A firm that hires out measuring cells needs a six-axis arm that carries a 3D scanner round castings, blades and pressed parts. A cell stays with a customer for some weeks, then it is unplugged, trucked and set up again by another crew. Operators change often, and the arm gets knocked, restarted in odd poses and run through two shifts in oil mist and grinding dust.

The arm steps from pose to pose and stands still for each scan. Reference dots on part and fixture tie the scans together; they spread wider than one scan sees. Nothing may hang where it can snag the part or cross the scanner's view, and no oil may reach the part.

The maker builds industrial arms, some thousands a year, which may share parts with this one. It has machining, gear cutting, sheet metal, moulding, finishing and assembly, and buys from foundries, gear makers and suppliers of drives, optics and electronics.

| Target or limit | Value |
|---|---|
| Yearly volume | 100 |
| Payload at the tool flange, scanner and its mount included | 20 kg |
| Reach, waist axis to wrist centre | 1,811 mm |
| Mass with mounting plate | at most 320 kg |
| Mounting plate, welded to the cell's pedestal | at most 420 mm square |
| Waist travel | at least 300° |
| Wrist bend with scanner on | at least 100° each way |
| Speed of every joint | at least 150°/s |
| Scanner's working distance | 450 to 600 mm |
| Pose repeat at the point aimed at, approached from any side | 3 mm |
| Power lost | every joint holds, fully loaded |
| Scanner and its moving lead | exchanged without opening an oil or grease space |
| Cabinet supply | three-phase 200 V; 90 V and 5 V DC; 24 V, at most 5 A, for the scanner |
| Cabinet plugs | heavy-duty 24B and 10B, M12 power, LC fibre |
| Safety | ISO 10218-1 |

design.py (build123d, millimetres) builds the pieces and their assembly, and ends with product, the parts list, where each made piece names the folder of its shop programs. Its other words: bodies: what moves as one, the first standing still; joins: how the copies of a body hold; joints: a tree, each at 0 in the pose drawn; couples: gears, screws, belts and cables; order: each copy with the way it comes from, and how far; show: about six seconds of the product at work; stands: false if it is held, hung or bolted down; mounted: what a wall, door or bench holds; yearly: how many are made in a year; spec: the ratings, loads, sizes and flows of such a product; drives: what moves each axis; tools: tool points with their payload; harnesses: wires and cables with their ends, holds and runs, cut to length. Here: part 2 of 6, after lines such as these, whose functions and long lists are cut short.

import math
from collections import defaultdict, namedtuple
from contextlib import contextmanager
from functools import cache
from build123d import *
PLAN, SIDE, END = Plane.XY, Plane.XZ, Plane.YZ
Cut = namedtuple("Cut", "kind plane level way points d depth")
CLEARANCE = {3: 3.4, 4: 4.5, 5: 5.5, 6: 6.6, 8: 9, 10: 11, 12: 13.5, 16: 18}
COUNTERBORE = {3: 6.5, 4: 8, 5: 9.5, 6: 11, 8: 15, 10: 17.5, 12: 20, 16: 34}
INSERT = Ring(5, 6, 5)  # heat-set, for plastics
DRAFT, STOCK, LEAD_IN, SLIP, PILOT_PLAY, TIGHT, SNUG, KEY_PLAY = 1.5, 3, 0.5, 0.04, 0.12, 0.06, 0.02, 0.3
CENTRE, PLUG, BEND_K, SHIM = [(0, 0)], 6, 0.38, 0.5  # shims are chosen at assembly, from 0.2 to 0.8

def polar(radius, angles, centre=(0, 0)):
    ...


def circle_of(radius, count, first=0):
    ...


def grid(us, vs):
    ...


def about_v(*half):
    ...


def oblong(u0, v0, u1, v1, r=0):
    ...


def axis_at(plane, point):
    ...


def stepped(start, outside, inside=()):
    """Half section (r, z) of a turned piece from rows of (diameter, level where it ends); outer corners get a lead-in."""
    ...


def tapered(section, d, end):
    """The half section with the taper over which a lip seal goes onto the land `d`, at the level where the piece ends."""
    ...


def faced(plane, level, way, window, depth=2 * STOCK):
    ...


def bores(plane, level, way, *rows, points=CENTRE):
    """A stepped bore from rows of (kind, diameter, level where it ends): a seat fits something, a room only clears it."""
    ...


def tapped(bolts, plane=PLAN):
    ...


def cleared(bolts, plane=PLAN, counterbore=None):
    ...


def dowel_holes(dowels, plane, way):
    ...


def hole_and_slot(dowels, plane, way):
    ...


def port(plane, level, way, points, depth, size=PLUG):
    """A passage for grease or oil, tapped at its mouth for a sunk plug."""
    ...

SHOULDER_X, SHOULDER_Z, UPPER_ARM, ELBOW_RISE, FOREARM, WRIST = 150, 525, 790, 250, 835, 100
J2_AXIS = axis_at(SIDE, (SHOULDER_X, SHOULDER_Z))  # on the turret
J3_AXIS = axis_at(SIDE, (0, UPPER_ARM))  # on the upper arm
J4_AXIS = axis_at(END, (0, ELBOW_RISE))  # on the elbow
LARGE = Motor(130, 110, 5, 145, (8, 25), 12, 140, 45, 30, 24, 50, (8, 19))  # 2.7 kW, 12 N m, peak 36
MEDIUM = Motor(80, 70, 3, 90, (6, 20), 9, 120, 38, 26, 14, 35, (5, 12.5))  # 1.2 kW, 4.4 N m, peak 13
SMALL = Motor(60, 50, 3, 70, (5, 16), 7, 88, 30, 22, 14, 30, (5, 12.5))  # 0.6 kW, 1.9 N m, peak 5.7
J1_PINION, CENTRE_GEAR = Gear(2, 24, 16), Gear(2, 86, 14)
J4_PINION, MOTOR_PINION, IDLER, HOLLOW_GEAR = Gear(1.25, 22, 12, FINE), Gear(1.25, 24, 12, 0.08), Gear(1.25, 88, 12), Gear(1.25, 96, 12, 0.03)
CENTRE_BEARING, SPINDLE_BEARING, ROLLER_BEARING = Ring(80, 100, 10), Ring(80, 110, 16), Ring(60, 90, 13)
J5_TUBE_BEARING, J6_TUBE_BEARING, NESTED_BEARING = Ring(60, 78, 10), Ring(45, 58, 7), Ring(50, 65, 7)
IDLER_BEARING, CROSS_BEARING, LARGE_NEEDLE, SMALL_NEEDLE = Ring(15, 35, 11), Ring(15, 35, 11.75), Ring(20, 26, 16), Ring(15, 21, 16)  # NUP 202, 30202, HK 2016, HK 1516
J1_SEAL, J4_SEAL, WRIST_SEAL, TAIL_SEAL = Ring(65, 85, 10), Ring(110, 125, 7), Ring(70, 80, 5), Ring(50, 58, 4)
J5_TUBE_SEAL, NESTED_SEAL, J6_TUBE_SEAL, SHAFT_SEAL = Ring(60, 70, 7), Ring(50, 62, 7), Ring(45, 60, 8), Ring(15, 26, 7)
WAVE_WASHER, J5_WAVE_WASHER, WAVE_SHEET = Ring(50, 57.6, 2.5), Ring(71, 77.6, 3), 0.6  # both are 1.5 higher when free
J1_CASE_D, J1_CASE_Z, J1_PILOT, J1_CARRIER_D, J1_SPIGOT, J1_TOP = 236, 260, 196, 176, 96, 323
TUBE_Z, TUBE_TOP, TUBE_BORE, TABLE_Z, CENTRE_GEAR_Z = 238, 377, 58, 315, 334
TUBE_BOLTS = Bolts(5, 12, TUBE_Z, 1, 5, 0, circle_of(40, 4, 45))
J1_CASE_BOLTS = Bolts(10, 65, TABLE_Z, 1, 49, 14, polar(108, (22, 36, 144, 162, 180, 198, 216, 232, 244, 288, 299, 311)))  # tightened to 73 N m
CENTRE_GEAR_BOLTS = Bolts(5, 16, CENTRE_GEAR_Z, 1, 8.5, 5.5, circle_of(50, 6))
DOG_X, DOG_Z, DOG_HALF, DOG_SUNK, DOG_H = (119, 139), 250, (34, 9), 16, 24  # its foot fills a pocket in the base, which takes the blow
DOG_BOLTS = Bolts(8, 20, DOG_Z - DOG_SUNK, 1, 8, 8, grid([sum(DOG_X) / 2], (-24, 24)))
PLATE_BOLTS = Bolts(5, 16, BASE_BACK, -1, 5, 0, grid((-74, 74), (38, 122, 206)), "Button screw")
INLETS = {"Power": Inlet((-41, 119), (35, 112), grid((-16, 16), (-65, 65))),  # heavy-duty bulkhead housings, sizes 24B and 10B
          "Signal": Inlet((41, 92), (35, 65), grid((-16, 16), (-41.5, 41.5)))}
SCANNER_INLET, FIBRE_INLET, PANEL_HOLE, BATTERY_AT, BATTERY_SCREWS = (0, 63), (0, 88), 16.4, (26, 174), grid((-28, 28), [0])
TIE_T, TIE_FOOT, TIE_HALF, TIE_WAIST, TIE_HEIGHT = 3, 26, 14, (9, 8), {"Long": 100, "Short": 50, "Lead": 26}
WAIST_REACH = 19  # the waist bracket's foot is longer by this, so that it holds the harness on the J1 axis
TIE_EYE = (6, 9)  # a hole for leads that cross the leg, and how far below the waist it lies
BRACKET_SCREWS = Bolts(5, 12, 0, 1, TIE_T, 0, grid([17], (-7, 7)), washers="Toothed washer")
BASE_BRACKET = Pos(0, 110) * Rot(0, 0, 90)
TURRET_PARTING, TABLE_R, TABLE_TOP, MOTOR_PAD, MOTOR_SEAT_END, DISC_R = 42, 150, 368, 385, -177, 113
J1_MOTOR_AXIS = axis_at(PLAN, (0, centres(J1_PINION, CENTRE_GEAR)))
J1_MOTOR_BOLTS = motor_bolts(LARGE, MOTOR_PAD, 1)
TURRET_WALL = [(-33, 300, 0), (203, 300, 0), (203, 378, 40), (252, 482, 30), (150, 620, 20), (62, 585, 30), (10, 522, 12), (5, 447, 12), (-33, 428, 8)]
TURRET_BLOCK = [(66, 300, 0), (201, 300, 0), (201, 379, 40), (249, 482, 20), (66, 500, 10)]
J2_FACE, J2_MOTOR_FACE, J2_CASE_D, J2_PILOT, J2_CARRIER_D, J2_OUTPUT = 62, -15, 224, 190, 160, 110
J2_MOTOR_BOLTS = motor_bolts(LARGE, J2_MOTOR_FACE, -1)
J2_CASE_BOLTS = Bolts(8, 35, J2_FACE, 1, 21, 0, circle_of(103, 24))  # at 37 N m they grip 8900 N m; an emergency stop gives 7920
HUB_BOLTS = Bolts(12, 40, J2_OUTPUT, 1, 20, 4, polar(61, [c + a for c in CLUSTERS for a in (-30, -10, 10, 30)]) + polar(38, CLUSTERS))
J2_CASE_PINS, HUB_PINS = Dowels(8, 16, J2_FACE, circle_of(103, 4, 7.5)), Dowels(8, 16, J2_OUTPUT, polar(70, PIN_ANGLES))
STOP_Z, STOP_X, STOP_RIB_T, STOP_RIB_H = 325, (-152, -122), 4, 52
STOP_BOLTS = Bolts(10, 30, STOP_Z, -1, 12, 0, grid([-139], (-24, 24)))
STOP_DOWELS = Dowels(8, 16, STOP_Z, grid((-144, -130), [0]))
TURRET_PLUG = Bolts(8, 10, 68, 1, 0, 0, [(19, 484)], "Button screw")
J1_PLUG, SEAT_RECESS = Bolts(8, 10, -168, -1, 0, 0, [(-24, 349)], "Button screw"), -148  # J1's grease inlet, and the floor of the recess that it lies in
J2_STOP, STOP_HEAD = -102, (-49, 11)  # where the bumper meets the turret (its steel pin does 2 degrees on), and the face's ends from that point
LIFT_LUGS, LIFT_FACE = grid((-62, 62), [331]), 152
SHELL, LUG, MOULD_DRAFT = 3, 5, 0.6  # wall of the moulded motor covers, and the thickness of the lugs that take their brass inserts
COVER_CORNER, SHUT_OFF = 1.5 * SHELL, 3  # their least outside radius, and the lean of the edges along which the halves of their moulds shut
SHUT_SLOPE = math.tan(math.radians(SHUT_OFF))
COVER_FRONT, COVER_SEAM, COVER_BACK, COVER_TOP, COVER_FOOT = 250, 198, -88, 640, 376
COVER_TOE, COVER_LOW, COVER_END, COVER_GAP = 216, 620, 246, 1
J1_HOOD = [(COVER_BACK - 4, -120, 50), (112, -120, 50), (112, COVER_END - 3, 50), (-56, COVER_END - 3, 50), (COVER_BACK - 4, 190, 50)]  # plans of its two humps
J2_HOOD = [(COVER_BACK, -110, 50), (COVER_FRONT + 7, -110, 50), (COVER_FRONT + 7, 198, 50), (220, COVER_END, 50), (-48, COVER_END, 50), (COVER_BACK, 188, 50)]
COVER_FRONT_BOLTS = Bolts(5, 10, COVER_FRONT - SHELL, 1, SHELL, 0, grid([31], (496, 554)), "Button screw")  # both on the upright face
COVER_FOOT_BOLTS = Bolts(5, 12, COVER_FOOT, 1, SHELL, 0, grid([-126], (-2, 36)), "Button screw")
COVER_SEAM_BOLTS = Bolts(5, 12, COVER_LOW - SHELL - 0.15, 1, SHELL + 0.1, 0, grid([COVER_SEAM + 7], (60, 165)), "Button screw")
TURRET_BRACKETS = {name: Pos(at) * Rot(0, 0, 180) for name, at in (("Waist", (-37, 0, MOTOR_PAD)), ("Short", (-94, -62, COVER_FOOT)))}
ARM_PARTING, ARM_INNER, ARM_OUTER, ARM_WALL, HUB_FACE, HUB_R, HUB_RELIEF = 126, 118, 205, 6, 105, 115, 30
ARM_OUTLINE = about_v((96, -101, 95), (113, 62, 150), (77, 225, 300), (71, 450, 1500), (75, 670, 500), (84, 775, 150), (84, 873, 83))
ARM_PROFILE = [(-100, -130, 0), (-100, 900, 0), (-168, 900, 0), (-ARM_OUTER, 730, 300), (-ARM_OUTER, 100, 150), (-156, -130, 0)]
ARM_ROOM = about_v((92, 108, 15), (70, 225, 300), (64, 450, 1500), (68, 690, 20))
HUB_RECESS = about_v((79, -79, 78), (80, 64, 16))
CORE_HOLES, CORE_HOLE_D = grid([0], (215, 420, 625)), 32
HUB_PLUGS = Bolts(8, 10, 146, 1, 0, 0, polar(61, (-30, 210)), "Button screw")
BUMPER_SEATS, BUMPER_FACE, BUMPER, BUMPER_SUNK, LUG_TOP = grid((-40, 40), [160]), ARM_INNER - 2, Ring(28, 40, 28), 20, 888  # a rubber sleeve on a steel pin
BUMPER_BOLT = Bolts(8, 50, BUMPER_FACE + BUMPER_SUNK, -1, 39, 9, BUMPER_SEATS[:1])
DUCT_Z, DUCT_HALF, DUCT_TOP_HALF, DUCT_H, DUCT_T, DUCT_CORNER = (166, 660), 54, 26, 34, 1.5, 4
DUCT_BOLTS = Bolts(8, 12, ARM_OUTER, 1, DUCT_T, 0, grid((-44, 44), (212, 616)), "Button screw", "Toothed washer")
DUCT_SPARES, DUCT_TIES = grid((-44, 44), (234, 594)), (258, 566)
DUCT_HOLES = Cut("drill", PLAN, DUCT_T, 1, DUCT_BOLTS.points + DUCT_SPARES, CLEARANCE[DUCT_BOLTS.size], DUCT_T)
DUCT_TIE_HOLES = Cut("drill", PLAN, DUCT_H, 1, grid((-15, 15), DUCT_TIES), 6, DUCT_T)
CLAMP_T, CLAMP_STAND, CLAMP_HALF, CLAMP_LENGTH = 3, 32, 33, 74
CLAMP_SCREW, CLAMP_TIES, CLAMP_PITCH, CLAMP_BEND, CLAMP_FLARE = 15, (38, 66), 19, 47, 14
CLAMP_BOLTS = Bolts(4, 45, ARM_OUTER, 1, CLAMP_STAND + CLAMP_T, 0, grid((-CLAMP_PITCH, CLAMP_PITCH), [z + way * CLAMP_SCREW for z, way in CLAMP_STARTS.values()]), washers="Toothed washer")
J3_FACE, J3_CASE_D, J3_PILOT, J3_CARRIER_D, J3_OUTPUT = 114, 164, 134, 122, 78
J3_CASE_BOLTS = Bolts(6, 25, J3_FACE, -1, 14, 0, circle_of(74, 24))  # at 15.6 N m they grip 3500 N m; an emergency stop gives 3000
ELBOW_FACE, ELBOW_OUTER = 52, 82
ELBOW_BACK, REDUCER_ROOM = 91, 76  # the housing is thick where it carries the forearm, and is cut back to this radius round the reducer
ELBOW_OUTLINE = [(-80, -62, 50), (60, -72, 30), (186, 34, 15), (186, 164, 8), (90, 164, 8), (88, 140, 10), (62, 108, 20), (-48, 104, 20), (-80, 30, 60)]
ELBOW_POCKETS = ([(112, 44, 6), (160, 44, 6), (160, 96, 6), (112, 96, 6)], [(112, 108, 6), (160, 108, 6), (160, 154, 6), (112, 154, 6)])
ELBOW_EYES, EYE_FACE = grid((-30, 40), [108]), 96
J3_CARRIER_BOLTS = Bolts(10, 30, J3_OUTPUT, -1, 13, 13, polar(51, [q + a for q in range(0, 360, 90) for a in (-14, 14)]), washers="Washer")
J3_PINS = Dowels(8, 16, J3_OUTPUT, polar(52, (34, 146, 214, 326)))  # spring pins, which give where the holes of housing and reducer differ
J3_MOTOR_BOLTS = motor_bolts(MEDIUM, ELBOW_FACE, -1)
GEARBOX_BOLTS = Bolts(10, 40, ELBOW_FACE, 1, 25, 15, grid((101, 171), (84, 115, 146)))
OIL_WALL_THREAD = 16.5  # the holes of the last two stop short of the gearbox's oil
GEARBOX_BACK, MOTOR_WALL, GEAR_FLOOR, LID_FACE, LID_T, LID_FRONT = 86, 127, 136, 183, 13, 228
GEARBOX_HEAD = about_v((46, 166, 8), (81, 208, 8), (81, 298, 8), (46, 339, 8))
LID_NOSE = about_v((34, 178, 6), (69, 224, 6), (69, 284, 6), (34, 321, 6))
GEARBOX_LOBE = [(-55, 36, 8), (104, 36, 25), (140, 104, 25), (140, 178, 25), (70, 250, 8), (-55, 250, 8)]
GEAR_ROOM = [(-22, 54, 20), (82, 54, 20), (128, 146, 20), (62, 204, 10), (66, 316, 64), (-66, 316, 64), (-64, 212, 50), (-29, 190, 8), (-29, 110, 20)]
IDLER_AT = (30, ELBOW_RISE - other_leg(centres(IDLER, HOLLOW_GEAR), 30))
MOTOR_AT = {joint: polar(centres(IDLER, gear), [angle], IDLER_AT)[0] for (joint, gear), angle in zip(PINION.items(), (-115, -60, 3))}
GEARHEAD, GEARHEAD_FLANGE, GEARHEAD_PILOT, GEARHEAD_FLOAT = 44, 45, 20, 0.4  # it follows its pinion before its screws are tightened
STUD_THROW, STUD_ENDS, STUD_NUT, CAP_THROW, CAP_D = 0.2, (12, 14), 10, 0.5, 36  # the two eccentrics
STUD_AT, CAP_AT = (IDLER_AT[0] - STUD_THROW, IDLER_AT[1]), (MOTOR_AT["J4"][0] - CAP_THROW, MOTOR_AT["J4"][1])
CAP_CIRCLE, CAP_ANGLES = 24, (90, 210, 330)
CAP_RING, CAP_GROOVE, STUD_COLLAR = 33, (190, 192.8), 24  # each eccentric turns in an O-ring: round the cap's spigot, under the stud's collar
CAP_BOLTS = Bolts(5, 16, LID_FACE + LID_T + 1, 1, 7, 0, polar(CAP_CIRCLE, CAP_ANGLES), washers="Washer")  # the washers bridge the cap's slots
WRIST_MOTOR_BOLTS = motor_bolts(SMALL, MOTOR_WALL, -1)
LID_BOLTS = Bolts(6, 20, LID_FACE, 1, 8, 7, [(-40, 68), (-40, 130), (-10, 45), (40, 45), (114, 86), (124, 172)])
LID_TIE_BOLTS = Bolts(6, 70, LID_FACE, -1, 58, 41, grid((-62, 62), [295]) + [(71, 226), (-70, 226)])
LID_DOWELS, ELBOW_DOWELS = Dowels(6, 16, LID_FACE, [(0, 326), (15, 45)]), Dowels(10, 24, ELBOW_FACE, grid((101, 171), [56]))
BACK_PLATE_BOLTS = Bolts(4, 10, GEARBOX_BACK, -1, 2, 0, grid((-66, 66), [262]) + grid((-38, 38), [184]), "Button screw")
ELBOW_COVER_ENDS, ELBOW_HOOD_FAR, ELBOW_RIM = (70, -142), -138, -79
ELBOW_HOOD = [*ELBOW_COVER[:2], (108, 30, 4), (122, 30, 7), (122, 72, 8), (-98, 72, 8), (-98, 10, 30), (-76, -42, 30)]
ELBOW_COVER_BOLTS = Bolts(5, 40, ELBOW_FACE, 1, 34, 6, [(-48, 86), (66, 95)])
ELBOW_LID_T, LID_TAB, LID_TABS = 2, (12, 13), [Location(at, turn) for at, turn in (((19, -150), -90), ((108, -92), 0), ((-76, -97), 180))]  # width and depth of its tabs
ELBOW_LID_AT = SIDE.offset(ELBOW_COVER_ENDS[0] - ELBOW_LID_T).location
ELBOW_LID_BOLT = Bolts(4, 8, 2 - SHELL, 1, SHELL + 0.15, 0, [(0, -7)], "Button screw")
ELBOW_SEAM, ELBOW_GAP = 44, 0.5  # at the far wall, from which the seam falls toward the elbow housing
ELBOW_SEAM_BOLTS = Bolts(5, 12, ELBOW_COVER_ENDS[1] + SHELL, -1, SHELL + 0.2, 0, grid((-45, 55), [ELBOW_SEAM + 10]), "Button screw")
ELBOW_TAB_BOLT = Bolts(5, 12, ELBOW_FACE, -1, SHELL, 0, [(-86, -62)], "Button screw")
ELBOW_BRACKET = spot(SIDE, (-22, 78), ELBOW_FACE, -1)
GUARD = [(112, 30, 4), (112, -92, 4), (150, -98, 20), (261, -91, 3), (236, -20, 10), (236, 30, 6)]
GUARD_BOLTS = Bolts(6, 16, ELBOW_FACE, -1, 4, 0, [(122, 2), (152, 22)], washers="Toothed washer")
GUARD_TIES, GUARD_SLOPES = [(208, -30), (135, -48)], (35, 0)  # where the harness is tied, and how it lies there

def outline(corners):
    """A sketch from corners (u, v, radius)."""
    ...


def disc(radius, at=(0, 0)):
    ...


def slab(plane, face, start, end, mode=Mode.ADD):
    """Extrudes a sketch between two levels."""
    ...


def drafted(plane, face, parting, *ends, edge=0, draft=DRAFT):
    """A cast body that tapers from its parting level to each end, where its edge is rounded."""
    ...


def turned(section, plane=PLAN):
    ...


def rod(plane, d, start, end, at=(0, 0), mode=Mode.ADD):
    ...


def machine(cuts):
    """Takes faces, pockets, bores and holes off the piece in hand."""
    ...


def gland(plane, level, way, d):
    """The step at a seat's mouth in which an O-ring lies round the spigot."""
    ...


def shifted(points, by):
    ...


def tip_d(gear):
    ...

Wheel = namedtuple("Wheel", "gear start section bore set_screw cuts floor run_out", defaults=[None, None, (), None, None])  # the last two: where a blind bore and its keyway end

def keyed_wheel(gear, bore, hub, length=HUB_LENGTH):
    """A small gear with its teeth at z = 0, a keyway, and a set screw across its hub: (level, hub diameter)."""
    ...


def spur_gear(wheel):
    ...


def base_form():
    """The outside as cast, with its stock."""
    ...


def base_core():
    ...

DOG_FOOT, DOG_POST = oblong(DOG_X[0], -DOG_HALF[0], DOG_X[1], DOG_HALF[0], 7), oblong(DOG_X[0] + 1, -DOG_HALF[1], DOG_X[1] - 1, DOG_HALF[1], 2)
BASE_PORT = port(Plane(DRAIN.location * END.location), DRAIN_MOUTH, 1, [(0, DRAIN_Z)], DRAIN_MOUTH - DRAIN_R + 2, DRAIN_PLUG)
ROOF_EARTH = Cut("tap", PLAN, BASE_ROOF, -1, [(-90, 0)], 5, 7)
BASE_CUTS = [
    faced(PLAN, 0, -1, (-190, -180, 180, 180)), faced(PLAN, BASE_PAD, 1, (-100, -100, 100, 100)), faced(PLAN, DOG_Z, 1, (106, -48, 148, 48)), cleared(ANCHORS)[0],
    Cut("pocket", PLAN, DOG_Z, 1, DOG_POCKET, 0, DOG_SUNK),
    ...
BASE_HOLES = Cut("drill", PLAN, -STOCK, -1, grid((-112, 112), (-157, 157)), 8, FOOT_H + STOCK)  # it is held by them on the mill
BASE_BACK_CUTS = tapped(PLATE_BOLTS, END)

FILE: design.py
def make_base():
    with BuildPart() as base:
        add(base_form())
        add(base_core(), mode=Mode.SUBTRACT)
        machine([BASE_HOLES, *BASE_BACK_CUTS, *BASE_CUTS, *BASE_PORT, ROOF_EARTH])
    return base.part


CABLE_TUBE = tapered(stepped(TUBE_Z, [(J1_SPIGOT - SLIP, TUBE_Z + TUBE_BOLTS.grip), (J1_SEAL.bore, TUBE_TOP)], [(TUBE_BORE, TUBE_TOP)]), J1_SEAL.bore, TUBE_TOP)
CABLE_TUBE_CUTS = cleared(TUBE_BOLTS)


def make_cable_tube():
    with BuildPart() as tube:
        add(turned(CABLE_TUBE))
        machine(CABLE_TUBE_CUTS)
    return tube.part


STOP_DOG_CUTS = cleared(DOG_BOLTS)


def make_stop_dog():
    with BuildPart() as dog:
        slab(PLAN, outline(DOG_FOOT), DOG_Z - DOG_SUNK, DOG_Z)
        slab(PLAN, outline(DOG_POST), DOG_Z, DOG_Z + DOG_H)
        machine(STOP_DOG_CUTS)
    return dog.part


STOP_BLOCK = about_v((10, DOG_Z + 6, 1), (10, STOP_Z - STOP_BOLTS.grip, 5.5), (36, STOP_Z - STOP_BOLTS.grip), (36, STOP_Z))
STOP_RIB = about_v(STOP_BLOCK[0], (10, STOP_Z - STOP_RIB_H, 5.5), (36, STOP_Z - STOP_RIB_H, 2), STOP_BLOCK[3])  # across its back
STOP_BLOCK_CUTS = [*cleared(STOP_BOLTS), dowel_holes(STOP_DOWELS, PLAN, 1)]


def make_stop_block():
    with BuildPart() as block:
        slab(END, outline(STOP_BLOCK), *STOP_X)
        slab(END, outline(STOP_RIB), STOP_X[0], STOP_X[0] + STOP_RIB_T)
        machine(STOP_BLOCK_CUTS)
    return block.part


def connector_plate_outline():
    with BuildSketch() as plate:
        add(outline(oblong(-81, 28, 81, 216, 6)))
        with Locations(*PLATE_BOLTS.points):
            Circle(CLEARANCE[PLATE_BOLTS.size] / 2, mode=Mode.SUBTRACT)
        for inlet in INLETS.values():
            with Locations(inlet.at):
                RectangleRounded(*inlet.cutout, 2, mode=Mode.SUBTRACT)
                with Locations(*inlet.screws):
                    Circle(CLEARANCE[4] / 2, mode=Mode.SUBTRACT)
        with Locations(SCANNER_INLET, FIBRE_INLET, BATTERY_AT):
            Circle(PANEL_HOLE / 2, mode=Mode.SUBTRACT)
        with Locations(*shifted(BATTERY_SCREWS, BATTERY_AT)):
            Circle(CLEARANCE[4] / 2, mode=Mode.SUBTRACT)
    return plate.face()


BASE_EARTH = Cut("tap", PLAN, PLATE_BOLTS.grip, 1, [(2, 153)], 5, PLATE_BOLTS.grip)
CONNECTOR_PLATE_CUTS = tapped(BRACKET_SCREWS._replace(level=PLATE_BOLTS.grip), Plane(BASE_BRACKET)) + [BASE_EARTH]


def make_connector_plate():
    with BuildPart() as plate:
        slab(PLAN, connector_plate_outline(), 0, PLATE_BOLTS.grip)
        machine(CONNECTOR_PLATE_CUTS)
    return plate.part


def tie_leg(height):
    """Half the outline (across, up) of a bracket's leg above its bend."""
    half, band = TIE_WAIST
    return [(TIE_HALF, height - band / 2, 1), (half, height - band / 2, 1), (half, height + band / 2, 1), (TIE_HALF, height + band / 2, 1), (TIE_HALF, height + band + 2, 2)]


def tie_bracket(height, reach=0):
    t = TIE_T
    with BuildPart() as bracket:
        slab(SIDE, outline([(-reach, 0, 2 * t), (TIE_FOOT, 0), (TIE_FOOT, t), (t - reach, t, t), (t - reach, 2 * height), (-reach, 2 * height)]), -TIE_HALF, TIE_HALF)
        slab(END, outline(about_v((TIE_HALF, 0), *tie_leg(height))), -reach, TIE_FOOT, Mode.INTERSECT)
        rod(END, TIE_EYE[0], -reach, t - reach, (0, height - TIE_EYE[1]), Mode.SUBTRACT)
        machine(cleared(BRACKET_SCREWS))
    return bracket.part


def make_long_tie_bracket():
    return tie_bracket(TIE_HEIGHT["Long"])


def make_short_tie_bracket():
    return tie_bracket(TIE_HEIGHT["Short"])


def make_waist_tie_bracket():
    return tie_bracket(TIE_HEIGHT["Short"], WAIST_REACH)


def make_lead_tie_bracket():
    return tie_bracket(TIE_HEIGHT["Lead"])


CENTRE_GEAR_TOP = CENTRE_GEAR_Z + CENTRE_GEAR.width + 3
CENTRE_GEAR_HOLES = Cut("drill", PLAN, CENTRE_GEAR_Z, -1, circle_of(70, 3, 30), CLEARANCE[6], CENTRE_GEAR.width)  # it is held and pulled by them
CENTRE_WHEEL = Wheel(CENTRE_GEAR, CENTRE_GEAR_Z, stepped(
    CENTRE_GEAR_Z, [(tip_d(CENTRE_GEAR), CENTRE_GEAR_TOP - 3), (86, CENTRE_GEAR_TOP), (CENTRE_BEARING.bore, CENTRE_GEAR_TOP + CENTRE_BEARING.width)],
    [(76, CENTRE_GEAR_Z + 5), (69, CENTRE_GEAR_TOP + CENTRE_BEARING.width)]), cuts=[*cleared(CENTRE_GEAR_BOLTS), CENTRE_GEAR_HOLES])
J1_PINION_WHEEL = keyed_wheel(J1_PINION, LARGE.shaft, 40, 40)


def make_centre_gear():
    return spur_gear(CENTRE_WHEEL)


def make_j1_pinion():
    return spur_gear(J1_PINION_WHEEL)


# ================================================================ turret
def stop_face(across):
    """A point of the face that the bumper meets squarely, as it stands at the parting."""
    (x, z), grown = BUMPER_SEATS[0], (BUMPER_FACE - BUMPER.width - TURRET_PARTING) * math.tan(math.radians(DRAFT))
    angle = math.degrees(math.atan2(z, x)) - J2_STOP
    on_radius = polar(math.hypot(x, z) - across, [angle], (SHOULDER_X, SHOULDER_Z))[0]
    return polar(BUMPER.outer / 2 - grown, [angle + 90], on_radius)[0]


def turret_form():
    def lump(corners, *ends, edge=4):
        add(drafted(SIDE, outline(corners), TURRET_PARTING, *ends, edge=edge))

    heel, toe = (stop_face(end) for end in STOP_HEAD)
    with BuildPart() as form:
        add(turned([(0, 300), (TABLE_R, 300), (TABLE_R, 342, 8), (TABLE_R - 20, TABLE_TOP + 8), (0, TABLE_TOP + 8)]))
        slab(END, outline([(-160, TABLE_TOP - 1), (-TURRET_PARTING, TABLE_TOP + 2), (160, TABLE_TOP - 3), (160, 400), (-160, 400)]), -160, 160, Mode.SUBTRACT)
        lump(TURRET_WALL, 59, TURRET_PARTING - 4, edge=3)
        lump(TURRET_BLOCK, -10)
        add(drafted(J2_AXIS, disc(DISC_R), TURRET_PARTING, J2_FACE + STOCK, J2_MOTOR_FACE - STOCK, edge=2))
        lump(oblong(-74, 290, 74, MOTOR_PAD + 8, 12), MOTOR_SEAT_END - STOCK, TURRET_PARTING + 4, edge=3)  # seat of the J1 motor
        lump(oblong(-163, 290, -116, COVER_FOOT + STOCK + 1, 8), 48, -48, edge=3)  # carries the stop block
        lump(oblong(-126, 290, -98, COVER_FOOT + STOCK + 1, 6), 84, edge=3)  # carries the harness
        lump([(heel[0], 290), (-4, 290), (-4, 404, 6), (toe[0], 416, 6), (*toe, 5), (*heel, 8)], BUMPER_FACE - 3, edge=2)  # meets the upper arm's bumper
        lump(oblong(-10, 290, toe[0] - 1, 424, 5), BUMPER_FACE - 12, edge=2)  # takes the blow down to the table
        lump([(-20, 412, 4), (14, 428, 5), (14, 460, 4), (2, 460, 4), (-20, 430, 4)], 72, edge=2)  # its rib
        for x, z in LIFT_LUGS:
            lump(oblong(x - 19, 290, x + 19, z + 18, 12), LIFT_FACE + STOCK, edge=2)
        add(drafted(SIDE, disc(13, TURRET_PLUG.points[0]), TURRET_PARTING, TURRET_PLUG.level + STOCK))
        for _, z in COVER_FRONT_BOLTS.points:
            lump(oblong(COVER_FRONT - 21, z - 12, COVER_FRONT + 2, z + 12, 6), -42, edge=2)
        slab(END, outline([(-190, TABLE_Z - 3), (-TURRET_PARTING, TABLE_Z - 5.8), (190, TABLE_Z - 1.5), (190, 280), (-190, 280)]), -200, 280, Mode.SUBTRACT)
        add(drafted(SIDE, outline(oblong(-44, 326, 44, 360, 10)), MOTOR_SEAT_END - STOCK, SEAT_RECESS, edge=4, draft=3), mode=Mode.SUBTRACT)
        add(drafted(SIDE, outline(shifted(about_v((12, -12, 11), (12, 18)), J1_PLUG.points[0])), SEAT_RECESS + 5, J1_PLUG.level - 2, draft=3))
    return form.part


def turret_cores():
    with BuildPart() as waist:
        add(turned([(0, 290), (86, 290), (86, CENTRE_GEAR_TOP - 4, 4), (31, CENTRE_GEAR_TOP - 4, 4), (31, MOTOR_PAD + 20), (0, MOTOR_PAD + 20)]))
        rod(J1_MOTOR_AXIS, 50, CENTRE_GEAR_Z, MOTOR_PAD + 20)
        add(drafted(PLAN, outline(oblong(128, -40, 188, -3, 10)), 290, 425, edge=6))
    shoulder = turned([(0, -40), (50, -40), (50, 16, 4), (81, 16, 4), (81, 40), (90, 40), (90, 85), (0, 85)], J2_AXIS)
    return [waist.part, shoulder]


TURRET_HOLES = Cut("drill", PLAN, TABLE_Z, -1, polar(122, (15, 45, 153, 224)), CLEARANCE[6], 57)  # it is held by them on the mill
J1_BEARING_TOP = CENTRE_GEAR_TOP + CENTRE_BEARING.width
TURRET_PORTS = port(J2_AXIS, J2_MOTOR_FACE, -1, [(-30, 73)], 29)
TURRET_EARTH = Cut("tap", J2_AXIS, J2_MOTOR_FACE, -1, [(0, 81)], 5, 7)
TURRET_CUTS = [
    *TURRET_PORTS, TURRET_EARTH, Cut("sink", SIDE, J1_PLUG.level - 2, -1, J1_PLUG.points, 17.5, 2), *tapped(J1_PLUG, SIDE), Cut("drill", SIDE, J1_PLUG.level, -1, J1_PLUG.points, 5, 50),
    faced(PLAN, TABLE_Z, -1, (-170, -165, 215, 190), 8), Cut("pocket", PLAN, TABLE_Z, -1, oblong(-185, -46, STOP_X[1] + 2, 46, 9), 0, STOP_Z - TABLE_Z),
    *bores(PLAN, TABLE_Z, -1, ("seat", J1_PILOT, J1_TOP + 2), ("room", tip_d(CENTRE_GEAR) + 6, CENTRE_GEAR_TOP), ("seat", CENTRE_BEARING.outer, J1_BEARING_TOP),
           ("room", 93, J1_BEARING_TOP + 3), ("seat", J1_SEAL.outer, J1_BEARING_TOP + 3 + J1_SEAL.width), ("room", 70, MOTOR_PAD + 10)),
    TURRET_HOLES, *tapped(STOP_BOLTS), dowel_holes(STOP_DOWELS, PLAN, -1), *cleared(J1_CASE_BOLTS, counterbore=22),
    faced(PLAN, MOTOR_PAD, 1, (-80, 42, 80, 185), 9), faced(PLAN, COVER_FOOT, 1, (-170, -90, -92, 52)),
    Cut("pocket", PLAN, MOTOR_PAD + 9, 1, oblong(-90, -20, -18, 20, 9), 0, 9), *[cut for place in TURRET_BRACKETS.values() for cut in tapped(BRACKET_SCREWS, Plane(place))],
    *bores(J1_MOTOR_AXIS, MOTOR_PAD, 1, ("seat", LARGE.pilot, MOTOR_PAD - 7), ("room", tip_d(J1_PINION) + 6, CENTRE_GEAR_Z - 4)),
    *tapped(J1_MOTOR_BOLTS, J1_MOTOR_AXIS), *tapped(COVER_FOOT_BOLTS),
    faced(J2_AXIS, J2_FACE, 1, (-115, -115, 115, 115)), *bores(J2_AXIS, J2_FACE, 1, ("seat", J2_PILOT, 36), ("room", 170, 12)), *tapped(J2_CASE_BOLTS, J2_AXIS), dowel_holes(J2_CASE_PINS, J2_AXIS, 1),
    faced(SIDE, TURRET_PLUG.level, 1, (2, 468, 34, 500)), *tapped(TURRET_PLUG, SIDE),
    faced(SIDE, LIFT_FACE, 1, (-90, 305, 90, 355)), Cut("tap", SIDE, LIFT_FACE, 1, LIFT_LUGS, 12, 20),
    faced(SIDE, MOTOR_SEAT_END, -1, (-80, 305, 80, 395)), Cut("tap", SIDE, MOTOR_SEAT_END, -1, grid((-57, 57), [LIFT_LUGS[0][1]]), 10, 16),
    faced(J2_AXIS, J2_MOTOR_FACE, -1, (-115, -115, 68, 115)), *bores(J2_AXIS, J2_MOTOR_FACE, -1, ("seat", LARGE.pilot, 13)), *tapped(J2_MOTOR_BOLTS, J2_AXIS),
    faced(END, COVER_FRONT_BOLTS.level, 1, (19, 475, 46, 575)), *tapped(COVER_FRONT_BOLTS, END)]


def make_turret():
    with BuildPart() as turret:
        add(turret_form())
        add(turret_cores(), mode=Mode.SUBTRACT)
        machine(TURRET_CUTS)
    return turret.part


@cache
def shoulder_cover_body(inset):
    """The outside of both covers, or with an inset the room within them."""
    # Their skirt is straight, not turned under, so that they leave a plain mould
    def hood(corners, top):
        with BuildPart(mode=Mode.PRIVATE) as hump:
            add(drafted(PLAN, shrunk(corners, inset), foot, top - inset, edge=36 - inset))
            slab(END, outline([(inset - 50, foot), (inset - 44, COVER_TOP + 1), (-130, COVER_TOP + 1), (-130, foot)]), -100, 270, Mode.SUBTRACT)
            fillet(hump.faces().sort_by(Axis.Y)[0].edges().sort_by(Axis.Z)[1:], COVER_CORNER - inset)
        return hump.part

    foot = COVER_FOOT - 20 - inset
    with BuildPart() as body:
        add([hood(J1_HOOD, COVER_TOP), hood(J2_HOOD, COVER_LOW)])
        fillet(body.edges().sort_by_distance((J1_HOOD[1][0], 0, COVER_LOW))[0], SHELL / 2 + inset)  # the valley between them
        front = [(COVER_TOE - inset, foot), (COVER_TOE - inset, COVER_FOOT + 14, 20), (COVER_FRONT - inset, 470, 40),
                 (COVER_FRONT - inset, COVER_LOW - inset - 0.5), (COVER_SEAM - 0.5, COVER_LOW - inset), (COVER_SEAM - 0.5, COVER_TOP)]
        slab(SIDE, outline([*front, (300, COVER_TOP), (300, foot)]), -270, 130, Mode.SUBTRACT)
    return body.part


SHOULDER_SEAM = Plane((COVER_SEAM, 0, COVER_LOW), z_dir=(1, 0, SHUT_SLOPE))  # it leans down the far side


def disc_notch():
    """Both covers clear the turret's disc."""
    with BuildPart() as notch:
        slab(SIDE, outline([(25, 360), (280, 360), (280, 660), (111, 660), (110, 632), (84, 626), (60, 604), (28, 545)]), -30, 70)
        slab(PLAN, outline([(0, -80), (290, -80), (290, 20 + (290 - COVER_SEAM) * SHUT_SLOPE), (COVER_SEAM, 20), (0, 23)]), 350, 670, Mode.INTERSECT)
    return notch.part


def harness_notch():
    with BuildPart() as notch:
        slab(SIDE, outline([(-110, 360), (60, 360), (60, 590), (6, 525), (3, 470), (-110, 470)]), 10, 70)
        slab(END, outline([(-80, 350), (-15, 350), (-15 - 250 * SHUT_SLOPE, 600), (-80, 600)]), -120, 70, Mode.INTERSECT)
    return notch.part


def insert_holes(bolts, plane=PLAN):
    return [Cut("drill", plane, bolts.level, bolts.way, bolts.points, INSERT.outer, LUG + 1)]


SHOULDER_COVER_CUTS = cleared(COVER_FOOT_BOLTS) + insert_holes(COVER_SEAM_BOLTS)
SHOULDER_FRONT_COVER_CUTS = cleared(COVER_FRONT_BOLTS, END) + cleared(COVER_SEAM_BOLTS)


def shoulder_cover_form():
    with BuildPart() as form:
        add(shoulder_cover_body(0))
        split(bisect_by=PLAN.offset(COVER_FOOT))
        split(bisect_by=SHOULDER_SEAM.offset(-COVER_GAP), keep=Keep.BOTTOM)
        slab(PLAN, outline(oblong(-136, -12, COVER_BACK, 46)), COVER_FOOT, COVER_FOOT + SHELL)
        fillet(form.edges().sort_by_distance((J1_HOOD[0][0], 0, COVER_FOOT + SHELL))[0], SHELL / 2)
        with BuildPart():  # its rib
            add(drafted(PLAN, outline(oblong(-135, 15.5, COVER_BACK - 1, 18.5)), COVER_FOOT, COVER_FOOT + 30, draft=1))
            slab(SIDE, outline([(-134, COVER_FOOT + 1), (COVER_BACK, COVER_FOOT + 1), (COVER_BACK, COVER_FOOT + 26)]), -20, -14, Mode.INTERSECT)
        add([shoulder_cover_body(SHELL), disc_notch(), harness_notch()], mode=Mode.SUBTRACT)
        for x, y in COVER_SEAM_BOLTS.points:  # tongues under the front cover
            add(drafted(PLAN, outline(oblong(x - 14, y - 8, x + 8, y + 8, 3)), COVER_SEAM_BOLTS.level, COVER_SEAM_BOLTS.level - LUG))
            slab(PLAN, outline(oblong(x - 14, y - 8, COVER_SEAM - COVER_GAP / 2, y + 8)), COVER_SEAM_BOLTS.level, COVER_LOW - 1)
    return form.part


def make_shoulder_cover():
    with BuildPart() as cover:
        add(shoulder_cover_form())
        machine(SHOULDER_COVER_CUTS)
    return cover.part


def shoulder_front_outside():
    with BuildPart() as outside:
        add(shoulder_cover_body(0))
        split(bisect_by=SHOULDER_SEAM)
        split(bisect_by=Plane((COVER_TOE, 0, COVER_FOOT), z_dir=(-SHUT_SLOPE, 0, 1)))
        add(disc_notch(), mode=Mode.SUBTRACT)
    return outside.part


def shoulder_front_cover_form():
    with BuildPart() as form:
        add(shoulder_front_outside())
        add(shoulder_cover_body(SHELL), mode=Mode.SUBTRACT)
    return form.part


def make_shoulder_front_cover():
    with BuildPart() as cover:
        add(shoulder_front_cover_form())
        machine(SHOULDER_FRONT_COVER_CUTS)
    return cover.part


# ================================================================ upper arm
def upper_arm_form():
    floor = HUB_BOLTS.level + HUB_BOLTS.grip + 2
    with BuildPart() as form:
        add(drafted(SIDE, outline(ARM_OUTLINE), ARM_PARTING, ARM_OUTER + 5))
        slab(END, outline(ARM_PROFILE), -130, 130, Mode.INTERSECT)
        crown = form.faces().filter_by(lambda f: f.normal_at().Y < -0.8)
        fillet([e for e in crown.edges() if sum(e in f.edges() for f in crown) == 1], 14)
        add(drafted(SIDE, outline(ARM_OUTLINE), ARM_PARTING, ARM_INNER, edge=5))
        add(drafted(SIDE, disc(HUB_R), ARM_PARTING, ARM_PARTING + 8, HUB_FACE - STOCK, edge=4))
        add(drafted(J3_AXIS, disc(J3_CASE_D / 2 + 4), ARM_PARTING, ARM_PARTING + 14, J3_FACE - STOCK, edge=3))
        add(drafted(SIDE, outline(oblong(-16, 850, 16, LUG_TOP, 6)), ARM_PARTING, 160, ARM_INNER, edge=3))  # lifting lug
        add([drafted(SIDE, disc(BUMPER.outer / 2 + 1, p), ARM_PARTING, BUMPER_FACE - STOCK) for p in BUMPER_SEATS])
        recess = [SIDE.offset(level) * outline([(u * k, v * k, r * k) for u, v, r in HUB_RECESS]) for level, k in ((floor, 1), (185, 1.08), (215, 1.5))]
        loft(recess, ruled=True, mode=Mode.SUBTRACT)
        for (u, v), (ru, rv) in zip(HUB_PLUGS.points, polar(4, (60, 120))):
            add(drafted(SIDE, disc(14, (u, v)), floor - 1, HUB_PLUGS.level + 2, draft=3))
            add(drafted(SIDE, outline([(ru, rv), (-ru, -rv), (1.4 * u - ru, 1.4 * v - rv), (1.4 * u + ru, 1.4 * v + rv)]), floor - 1, floor + 8, draft=5))
        loft([J3_AXIS.offset(level) * disc(r, (0, 8)) for level, r in ((185, 46), (210, 68))], mode=Mode.SUBTRACT)  # recess under the harness
    return form.part


def upper_arm_core():
    with BuildPart() as core:
        add(drafted(SIDE, outline(ARM_ROOM), ARM_PARTING + 20, ARM_OUTER - ARM_WALL - 2, ARM_INNER + ARM_WALL + 1, edge=9))
        add([drafted(SIDE, disc(26, p), ARM_INNER, 158, edge=6, draft=3) for p in BUMPER_SEATS], mode=Mode.SUBTRACT)
        for point in CORE_HOLES:
            add(drafted(SIDE, disc(CORE_HOLE_D / 2, point), ARM_PARTING + 4, ARM_INNER - 30))
    return core.part


ARM_HOLES = Cut("drill", SIDE, ARM_OUTER, 1, CORE_HOLES, 8, ARM_WALL + 3)  # it is held by them on the mill
ARM_PORT = port(PLAN, LUG_TOP, 1, [(0, -145)], 37)
ARM_EARTH = Cut("tap", SIDE, ARM_OUTER, 1, [(18.5, 335)], 5, ARM_WALL + 2)  # under the cable cover
# The arm is too long for the boring mill, so the pilots and faces of its two reducers are ground
UPPER_ARM_CUTS = [
    faced(SIDE, HUB_FACE, -1, (-120, -120, 120, 120)), *bores(SIDE, HUB_FACE, -1, ("seat", J2_CARRIER_D, J2_OUTPUT), ("room", HUB_RELIEF, J2_OUTPUT + 1)),
    faced(J3_AXIS, J3_FACE, -1, (-90, -90, 90, 90)), *bores(J3_AXIS, J3_FACE, -1, ("seat", J3_PILOT, 134), ("room", 126, 158)), *tapped(J3_CASE_BOLTS, J3_AXIS),
    faced(SIDE, BUMPER_FACE, -1, (-65, 136, 65, 184)), *bores(SIDE, BUMPER_FACE, -1, ("seat", BUMPER.bore, BUMPER_BOLT.level), points=BUMPER_BOLT.points), *tapped(BUMPER_BOLT, SIDE),
    *bores(SIDE, BUMPER_FACE, -1, ("room", 20, BUMPER_FACE + 8), ("tap", BUMPER_BOLT.size, BUMPER_FACE + 24), points=BUMPER_SEATS[1:]), *cleared(HUB_BOLTS, SIDE), dowel_holes(HUB_PINS, SIDE, -1),
    Cut("sink", SIDE, HUB_PLUGS.level + 3, 1, HUB_PLUGS.points, 30, 3),
    *tapped(HUB_PLUGS, SIDE), Cut("drill", SIDE, J2_OUTPUT, -1, HUB_PLUGS.points, 5, HUB_PLUGS.level - J2_OUTPUT),
    *tapped(DUCT_BOLTS._replace(points=DUCT_BOLTS.points + DUCT_SPARES), SIDE), *tapped(CLAMP_BOLTS, SIDE), ARM_EARTH]


def make_upper_arm():
    with BuildPart() as arm:
        add(upper_arm_form())
        add(upper_arm_core(), mode=Mode.SUBTRACT)
        machine([ARM_HOLES, *UPPER_ARM_CUTS, *ARM_PORT])
    return arm.part


STOP_PIN = stepped(BUMPER_FACE - BUMPER.width, [(BUMPER.bore - SLIP, BUMPER_BOLT.level)],
                   [(COUNTERBORE[BUMPER_BOLT.size], BUMPER_BOLT.level - BUMPER_BOLT.grip), (CLEARANCE[BUMPER_BOLT.size], BUMPER_BOLT.level)])


def make_stop_pin():
    return turned(STOP_PIN)

def make_cable_cover():
    t, wall = DUCT_T, DUCT_TOP_HALF
    half = [(wall, DUCT_H, 2 * t), (wall, t, t), (DUCT_HALF, t), (DUCT_HALF, 0), (wall - t, 0, 2 * t), (wall - t, DUCT_H - t, t)]
    with BuildPart() as cover:
        slab(SIDE, outline(about_v(*half)), -DUCT_Z[0], -DUCT_Z[1])
        chamfer(cover.edges().filter_by(Axis.Z).filter_by(lambda edge: abs(edge.center().X) > DUCT_HALF - 1), DUCT_CORNER)
        machine([DUCT_HOLES, DUCT_TIE_HOLES])
    return cover.part


def clamp_outline(*spare_holes):
    with BuildSketch() as plate:
        add(outline(about_v((CLAMP_HALF - 7, 0, 2), (CLAMP_HALF, 7, 2), (CLAMP_HALF, CLAMP_TIES[1] - 3, 4), (20, CLAMP_TIES[1] - 3, 1), (20, CLAMP_TIES[1] + 3, 1),
                            (25, CLAMP_TIES[1] + 3, 1), (25, CLAMP_LENGTH, 2))))
        with Locations(*grid((-CLAMP_PITCH, CLAMP_PITCH, *spare_holes), (CLAMP_SCREW, CLAMP_TIES[0]))):
            Circle(CLEARANCE[CLAMP_BOLTS.size] / 2, mode=Mode.SUBTRACT)
        with Locations(*grid((-27, -19, 19, 27), [57])):
            Circle(1.75, mode=Mode.SUBTRACT)
    return plate.face()


def make_clamp_plate():
    with BuildPart() as plate:
        slab(PLAN, clamp_outline(9), 0, CLAMP_T)
    return plate.part


CLAMP_ALLOWANCE = math.radians(CLAMP_FLARE) * CLAMP_T * (1 + BEND_K)


def make_bent_clamp_plate():
    hinge = Axis((0, CLAMP_BEND, 2 * CLAMP_T), (1, 0, 0))
    foot, lip = ((clamp_outline() & outline(oblong(-2 * CLAMP_HALF, v0, 2 * CLAMP_HALF, v1))).face() for v0, v1 in ((0, CLAMP_BEND), (CLAMP_BEND + CLAMP_ALLOWANCE, CLAMP_LENGTH)))
    with BuildPart() as plate:
        slab(PLAN, foot, 0, CLAMP_T)
        revolve(plate.faces().sort_by(Axis.Y)[-1], hinge, CLAMP_FLARE)
        add(Solid.extrude(Pos(0, -CLAMP_ALLOWANCE) * lip, (0, 0, CLAMP_T)).rotate(hinge, CLAMP_FLARE))
    return plate.part


# ================================================================ elbow
def elbow_housing_form():
    with BuildPart() as form:
        add(drafted(SIDE, outline(ELBOW_OUTLINE), ELBOW_FACE - STOCK, ELBOW_BACK, edge=3))
        add(drafted(SIDE, disc(J3_CASE_D / 2 - 8), ELBOW_FACE - STOCK, EYE_FACE + STOCK))  # cast as high as the eyes, so that it lies flat on the mill
        add([drafted(SIDE, disc(11, p), ELBOW_FACE - STOCK, EYE_FACE + STOCK) for p in ELBOW_EYES])
        add(drafted(SIDE, outline(oblong(-94, -73, -40, -48, 5)), ELBOW_FACE - STOCK, ELBOW_OUTER - 8, edge=2))  # zeroing lug
        add([drafted(SIDE, outline(p), ELBOW_BACK + 1, ELBOW_FACE + 9, edge=3, draft=5) for p in ELBOW_POCKETS], mode=Mode.SUBTRACT)
    return form.part


ELBOW_PORT = port(END, ELBOW_OUTLINE[0][0], -1, [(-71, 0)], 47)
ELBOW_EARTH = Cut("tap", SIDE, ELBOW_FACE, -1, [(75, 8)], 5, 7)
ELBOW_RELIEF = [(-90, -90, 12), (REDUCER_ROOM, -90, 12), (REDUCER_ROOM, REDUCER_ROOM, REDUCER_ROOM), (-90, REDUCER_ROOM, 12)]  # open behind and below
ELBOW_HOUSING_CUTS = [
    ELBOW_EARTH, dowel_holes(ELBOW_DOWELS, SIDE, -1),
    faced(SIDE, ELBOW_FACE, -1, (-100, -85, 195, 170)), faced(SIDE, EYE_FACE, 1, (-80, -80, 80, 125)), Cut("pocket", SIDE, EYE_FACE, 1, ELBOW_RELIEF, 0, EYE_FACE - ELBOW_OUTER),
    *bores(SIDE, ELBOW_OUTER, 1, ("seat", J3_CARRIER_D, J3_OUTPUT), ("seat", MEDIUM.pilot, ELBOW_FACE - 1)),
    *cleared(J3_CARRIER_BOLTS, SIDE, 21), dowel_holes(J3_PINS, SIDE, 1),
    *tapped(J3_MOTOR_BOLTS, SIDE), *cleared(GEARBOX_BOLTS, SIDE), *cleared(ELBOW_COVER_BOLTS, SIDE), *tapped(GUARD_BOLTS, SIDE),
    *tapped(ELBOW_TAB_BOLT, SIDE), *tapped(BRACKET_SCREWS, Plane(ELBOW_BRACKET)), Cut("tap", SIDE, EYE_FACE, 1, ELBOW_EYES, 8, 16)]


def make_elbow_housing():
    with BuildPart() as housing:
        add(elbow_housing_form())
        machine([*ELBOW_HOUSING_CUTS, *ELBOW_PORT])
    return housing.part


def gearbox_case_form():
    parting = LID_FACE + STOCK
    with BuildPart() as form:
        add(drafted(END, outline(GEARBOX_HEAD), parting, GEARBOX_BACK - STOCK, draft=1.1))
        slab(SIDE, outline([(80, 286), (106, 345), (80, 345)]), -90, 90, Mode.SUBTRACT)
        add(drafted(END, outline(GEARBOX_LOBE), parting, MOTOR_WALL + 1, edge=3))
        for y, z in MOTOR_AT.values():
            add(drafted(END, outline(oblong(y - 30, z - 30, y + 30, z + 30, 3)), MOTOR_WALL + 2, MOTOR_WALL - 2))
        add(drafted(END, outline(oblong(-57, 42, -33, 215, 6)), parting, 88, edge=2, draft=1.1))  # wall that the elbow housing is screwed to
        add(drafted(END, disc(13, STUD_AT), MOTOR_WALL + 2, MOTOR_WALL - 2))
        add(drafted(J4_AXIS, disc(54), GEARBOX_BACK - STOCK, GEARBOX_WELL, edge=5, draft=12), mode=Mode.SUBTRACT)
    return form.part


def gearbox_case_core():
    with BuildPart() as core:
        add(drafted(END, outline(GEAR_ROOM), LID_FACE + STOCK, GEAR_FLOOR - 1, edge=2))
        add([drafted(END, disc(r, p), GEAR_FLOOR - 2, GEAR_FLOOR + 2, draft=5) for p, r in ((IDLER_AT, 14), ((0, ELBOW_RISE), 38))], mode=Mode.SUBTRACT)
    return core.part


GEARBOX_WELL, GEAR_CLEARANCE, WAVE_SEAT = 114, 2.5, GEAR_FLOOR - J6_TUBE_BEARING.width - WAVE_WASHER.width
GEARBOX_TAPS = [*tapped(GEARBOX_BOLTS._replace(points=GEARBOX_BOLTS.points[:-2]), SIDE), Cut("tap", SIDE, ELBOW_FACE, 1, GEARBOX_BOLTS.points[-2:], GEARBOX_BOLTS.size, OIL_WALL_THREAD)]
GEARBOX_CASE_CUTS = [
    faced(END, LID_FACE, 1, (-90, 30, 150, 345)),
    *[Cut("room", END, LID_FACE, 1, [at], tip_d(gear) + 2 * GEAR_CLEARANCE, LID_FACE - GEAR_FLOOR) for gear, at in ((HOLLOW_GEAR, (0, ELBOW_RISE)), (IDLER, IDLER_AT))],
    *bores(J4_AXIS, GEAR_FLOOR, 1, ("seat", J6_TUBE_BEARING.outer, WAVE_SEAT), ("room", 48, GEARBOX_WELL + J6_TUBE_SEAL.width - 1)),
    *bores(J4_AXIS, GEARBOX_WELL, -1, ("seat", J6_TUBE_SEAL.outer, GEARBOX_WELL + J6_TUBE_SEAL.width)),
    *bores(END, GEAR_FLOOR, 1, ("ream", STUD_ENDS[0], MOTOR_WALL - 4), points=[STUD_AT]), Cut("sink", END, MOTOR_WALL - STOCK, -1, [STUD_AT], 30, STOCK),
    gland(axis_at(END, STUD_AT), GEAR_FLOOR, 1, STUD_ENDS[0]),
    *tapped(LID_BOLTS, END), *hole_and_slot(LID_DOWELS, END, 1), *hole_and_slot(ELBOW_DOWELS, SIDE, 1),
    faced(END, GEARBOX_BACK, -1, (-85, 160, 85, 310)), faced(END, MOTOR_WALL, -1, (-31, 40, 135, 112), 3), faced(END, MOTOR_WALL, -1, (66, 110, 135, 175), 3),
    *bores(END, MOTOR_WALL, -1, ("seat", SMALL.pilot, MOTOR_WALL + 4), ("room", 36, GEAR_FLOOR), points=[MOTOR_AT["J5"], MOTOR_AT["J6"]]),
    *bores(END, MOTOR_WALL, -1, ("seat", SMALL.pilot + GEARHEAD_FLOAT, MOTOR_WALL + 4), ("room", GEARHEAD_FLANGE + 2, GEAR_FLOOR + 1), points=[MOTOR_AT["J4"]]),
    *[cut for p in MOTOR_AT.values() for cut in tapped(WRIST_MOTOR_BOLTS, axis_at(END, p))], *tapped(BACK_PLATE_BOLTS, END),
    cleared(LID_TIE_BOLTS, END)[0], Cut("drill", END, LID_FACE, 1, LID_TIE_BOLTS.points, CLEARANCE[LID_TIE_BOLTS.size], LID_TIE_BOLTS.grip),
    faced(SIDE, ELBOW_FACE, 1, (80, 30, 190, 166)), *GEARBOX_TAPS, Cut("pocket", SIDE, 82, 1, oblong(121, 150, 161, 215, 7), 0, 22)]


def make_gearbox_case():
    with BuildPart() as case:
        add(gearbox_case_form())
        add(gearbox_case_core(), mode=Mode.SUBTRACT)
        machine(GEARBOX_CASE_CUTS)
    return case.part


def gearbox_lid_form():
    with BuildPart() as form:
        loft([END.offset(LID_FACE - STOCK) * outline([(u * 1.01, ELBOW_RISE + (v - ELBOW_RISE) * 1.01, r) for u, v, r in GEARBOX_HEAD]), END.offset(LID_FRONT + STOCK) * outline(LID_NOSE)])
        add(drafted(END, outline([(max(u, 2 - ELBOW_FACE), v, r) for u, v, r in GEARBOX_LOBE]), LID_FACE - STOCK, LID_FACE + LID_T, edge=3))
        add(drafted(END, disc(31, CAP_AT), LID_FACE, CAP_BOLTS.level + 2))
        add(drafted(J4_AXIS, disc(49), LID_FRONT + STOCK, LID_FACE - STOCK, draft=2), mode=Mode.SUBTRACT)
    return form.part


SPINDLE_SHOULDER = LID_FACE + 2 * SPINDLE_BEARING.width + 3
GEARBOX_PORTS = [Cut("tap", END, LID_FACE + LID_T, 1, [(24, 62), (92, 165)], PLUG, LID_T)]  # the oil is drained at the first and filled up to the second
GEARBOX_LID_CUTS = [
    faced(END, LID_FACE, -1, (-90, 30, 150, 345)), faced(END, LID_FRONT, 1, (-80, 170, 80, 330)),
    *bores(J4_AXIS, LID_FACE, -1, ("seat", SPINDLE_BEARING.outer, LID_FACE + SPINDLE_BEARING.width), ("room", 102, LID_FACE + SPINDLE_BEARING.width + 4)),
    *bores(J4_AXIS, LID_FRONT, 1, ("seat", J4_SEAL.outer, LID_FRONT - J4_SEAL.width), ("room", 114, SPINDLE_SHOULDER), ("seat", SPINDLE_BEARING.outer, SPINDLE_SHOULDER - SPINDLE_BEARING.width)),
    *bores(END, LID_FACE, -1, ("room", 24, LID_FACE + 1), ("seat", STUD_ENDS[1], LID_FACE + 10), points=[STUD_AT]),
    Cut("room", END, CAP_BOLTS.level + 2, 1, [CAP_AT], 66, 2), *bores(END, CAP_BOLTS.level, 1, ("seat", CAP_D, LID_FACE - 1), points=[CAP_AT]), *tapped(CAP_BOLTS, axis_at(END, CAP_AT)),
    Cut("taper", END, CAP_BOLTS.level, 1, [CAP_AT], CAP_D, 1.5), *cleared(LID_BOLTS, END), *tapped(LID_TIE_BOLTS, END), dowel_holes(LID_DOWELS, END, -1)]


def make_gearbox_lid():
    with BuildPart() as lid:
        add(gearbox_lid_form())
        machine([*GEARBOX_LID_CUTS, *GEARBOX_PORTS])
    return lid.part


PINION_CAP = stepped(LID_FACE, [(CAP_D - SNUG, CAP_GROOVE[0]), (CAP_RING, CAP_GROOVE[1]), (CAP_D - SNUG, CAP_BOLTS.level), (62, CAP_BOLTS.level + CAP_BOLTS.grip)])
PINION_CAP_CUTS = [*bores(PLAN, LID_FACE, -1, ("seat", LARGE_NEEDLE.outer - SNUG, LID_FACE + LARGE_NEEDLE.width), ("room", 22, LID_FACE + LARGE_NEEDLE.width + 1), points=[(CAP_THROW, 0)]),
                   *[Cut("pocket", Plane(Rot(0, 0, a)), CAP_BOLTS.level + CAP_BOLTS.grip, 1, oblong(CAP_CIRCLE - 3.8, -10, CAP_CIRCLE + 2.6, 10, 3), 0, CAP_BOLTS.grip + 0.3) for a in CAP_ANGLES]]


def make_pinion_cap():
    """Turned in its slots, it moves the J4 pinion's outer bearing 0.12 toward the idler or away."""
    with BuildPart() as cap:
        add(turned(PINION_CAP))
        machine(PINION_CAP_CUTS)
    return cap.part


def make_gearbox_plate():
    with BuildPart() as plate:
        with BuildSketch():
            add(outline(about_v((44, 172, 6), (77, 210, 6), (77, 299, 6))))
            with Locations((0, ELBOW_RISE)):
                Circle(32, mode=Mode.SUBTRACT)
            with Locations(*BACK_PLATE_BOLTS.points):
                Circle(CLEARANCE[BACK_PLATE_BOLTS.size] / 2, mode=Mode.SUBTRACT)
        extrude(amount=BACK_PLATE_BOLTS.grip)
    return plate.part


def make_cable_guard():
    with BuildPart() as guard:
        with BuildSketch():
            add(outline(GUARD))
            with Locations(*GUARD_BOLTS.points):
                Circle(CLEARANCE[GUARD_BOLTS.size] / 2, mode=Mode.SUBTRACT)
            with Locations(*[Location(at, slope) for at, slope in zip(GUARD_TIES, GUARD_SLOPES)]), Locations(*grid([0], (-12, 12))):
                Circle(DUCT_TIE_HOLES.d / 2, mode=Mode.SUBTRACT)
        extrude(amount=GUARD_BOLTS.grip)
    return guard.part


def shrunk(corners, inset):
    return Face(outline(corners).outer_wire().offset_2d(-inset, Kind.INTERSECTION)) if inset else outline(corners)


def elbow_hood(inset):
    """The outside of the cover under the J3 motor, or with an inset the room within it."""
    far = [(u, max(v, ELBOW_HOOD_FAR), r) for u, v, r in ELBOW_HOOD]
    with BuildPart() as hood:
        loft([SIDE.offset(ELBOW_COVER_ENDS[0]) * shrunk(ELBOW_HOOD, inset - 2.2), SIDE.offset(ELBOW_FACE) * shrunk(ELBOW_HOOD, inset - 2),
              SIDE.offset(ELBOW_COVER_ENDS[1] + inset) * shrunk(far, inset + 2)], ruled=True)
        fillet(hood.faces().sort_by(Axis.Y)[-1].edges(), COVER_CORNER - inset)
    return hood.part


def elbow_cover_openings():
    """They taper from the mouth, as the pads of the mould that form them do."""
    def opening(corners, end, edge=0):
        add(drafted(SIDE, outline(oblong(*corners)), mouth, end, edge=edge, draft=SHUT_OFF))

    mouth, seat, way_in = ELBOW_COVER_ENDS[0] + 1, ELBOW_SEAM_BOLTS.level, GUARD_TIES[1][1]
    with BuildPart() as openings:
        opening((-112, ELBOW_SEAM - ELBOW_GAP - (mouth - seat) * SHUT_SLOPE, 136, 86), ELBOW_COVER_ENDS[1] - 1)  # above the seam
        opening((-108, ELBOW_RIM, 132, 60), ELBOW_FACE)  # leaves the rim in which the lid lies
        opening((96, 22, 130, 50), 28)  # clears the cable guard
        opening((80, way_in - 24, 134, way_in + 24), 10, 18)  # the harness comes in
    return openings.part


ELBOW_COVER_CUTS = cleared(ELBOW_TAB_BOLT, SIDE) + insert_holes(ELBOW_SEAM_BOLTS, SIDE) + [cleared(ELBOW_LID_BOLT, Plane(ELBOW_LID_AT * tab * END.location))[0] for tab in LID_TABS]
WRIST_MOTOR_COVER_CUTS = cleared(ELBOW_SEAM_BOLTS, SIDE) + insert_holes(ELBOW_COVER_BOLTS, SIDE)
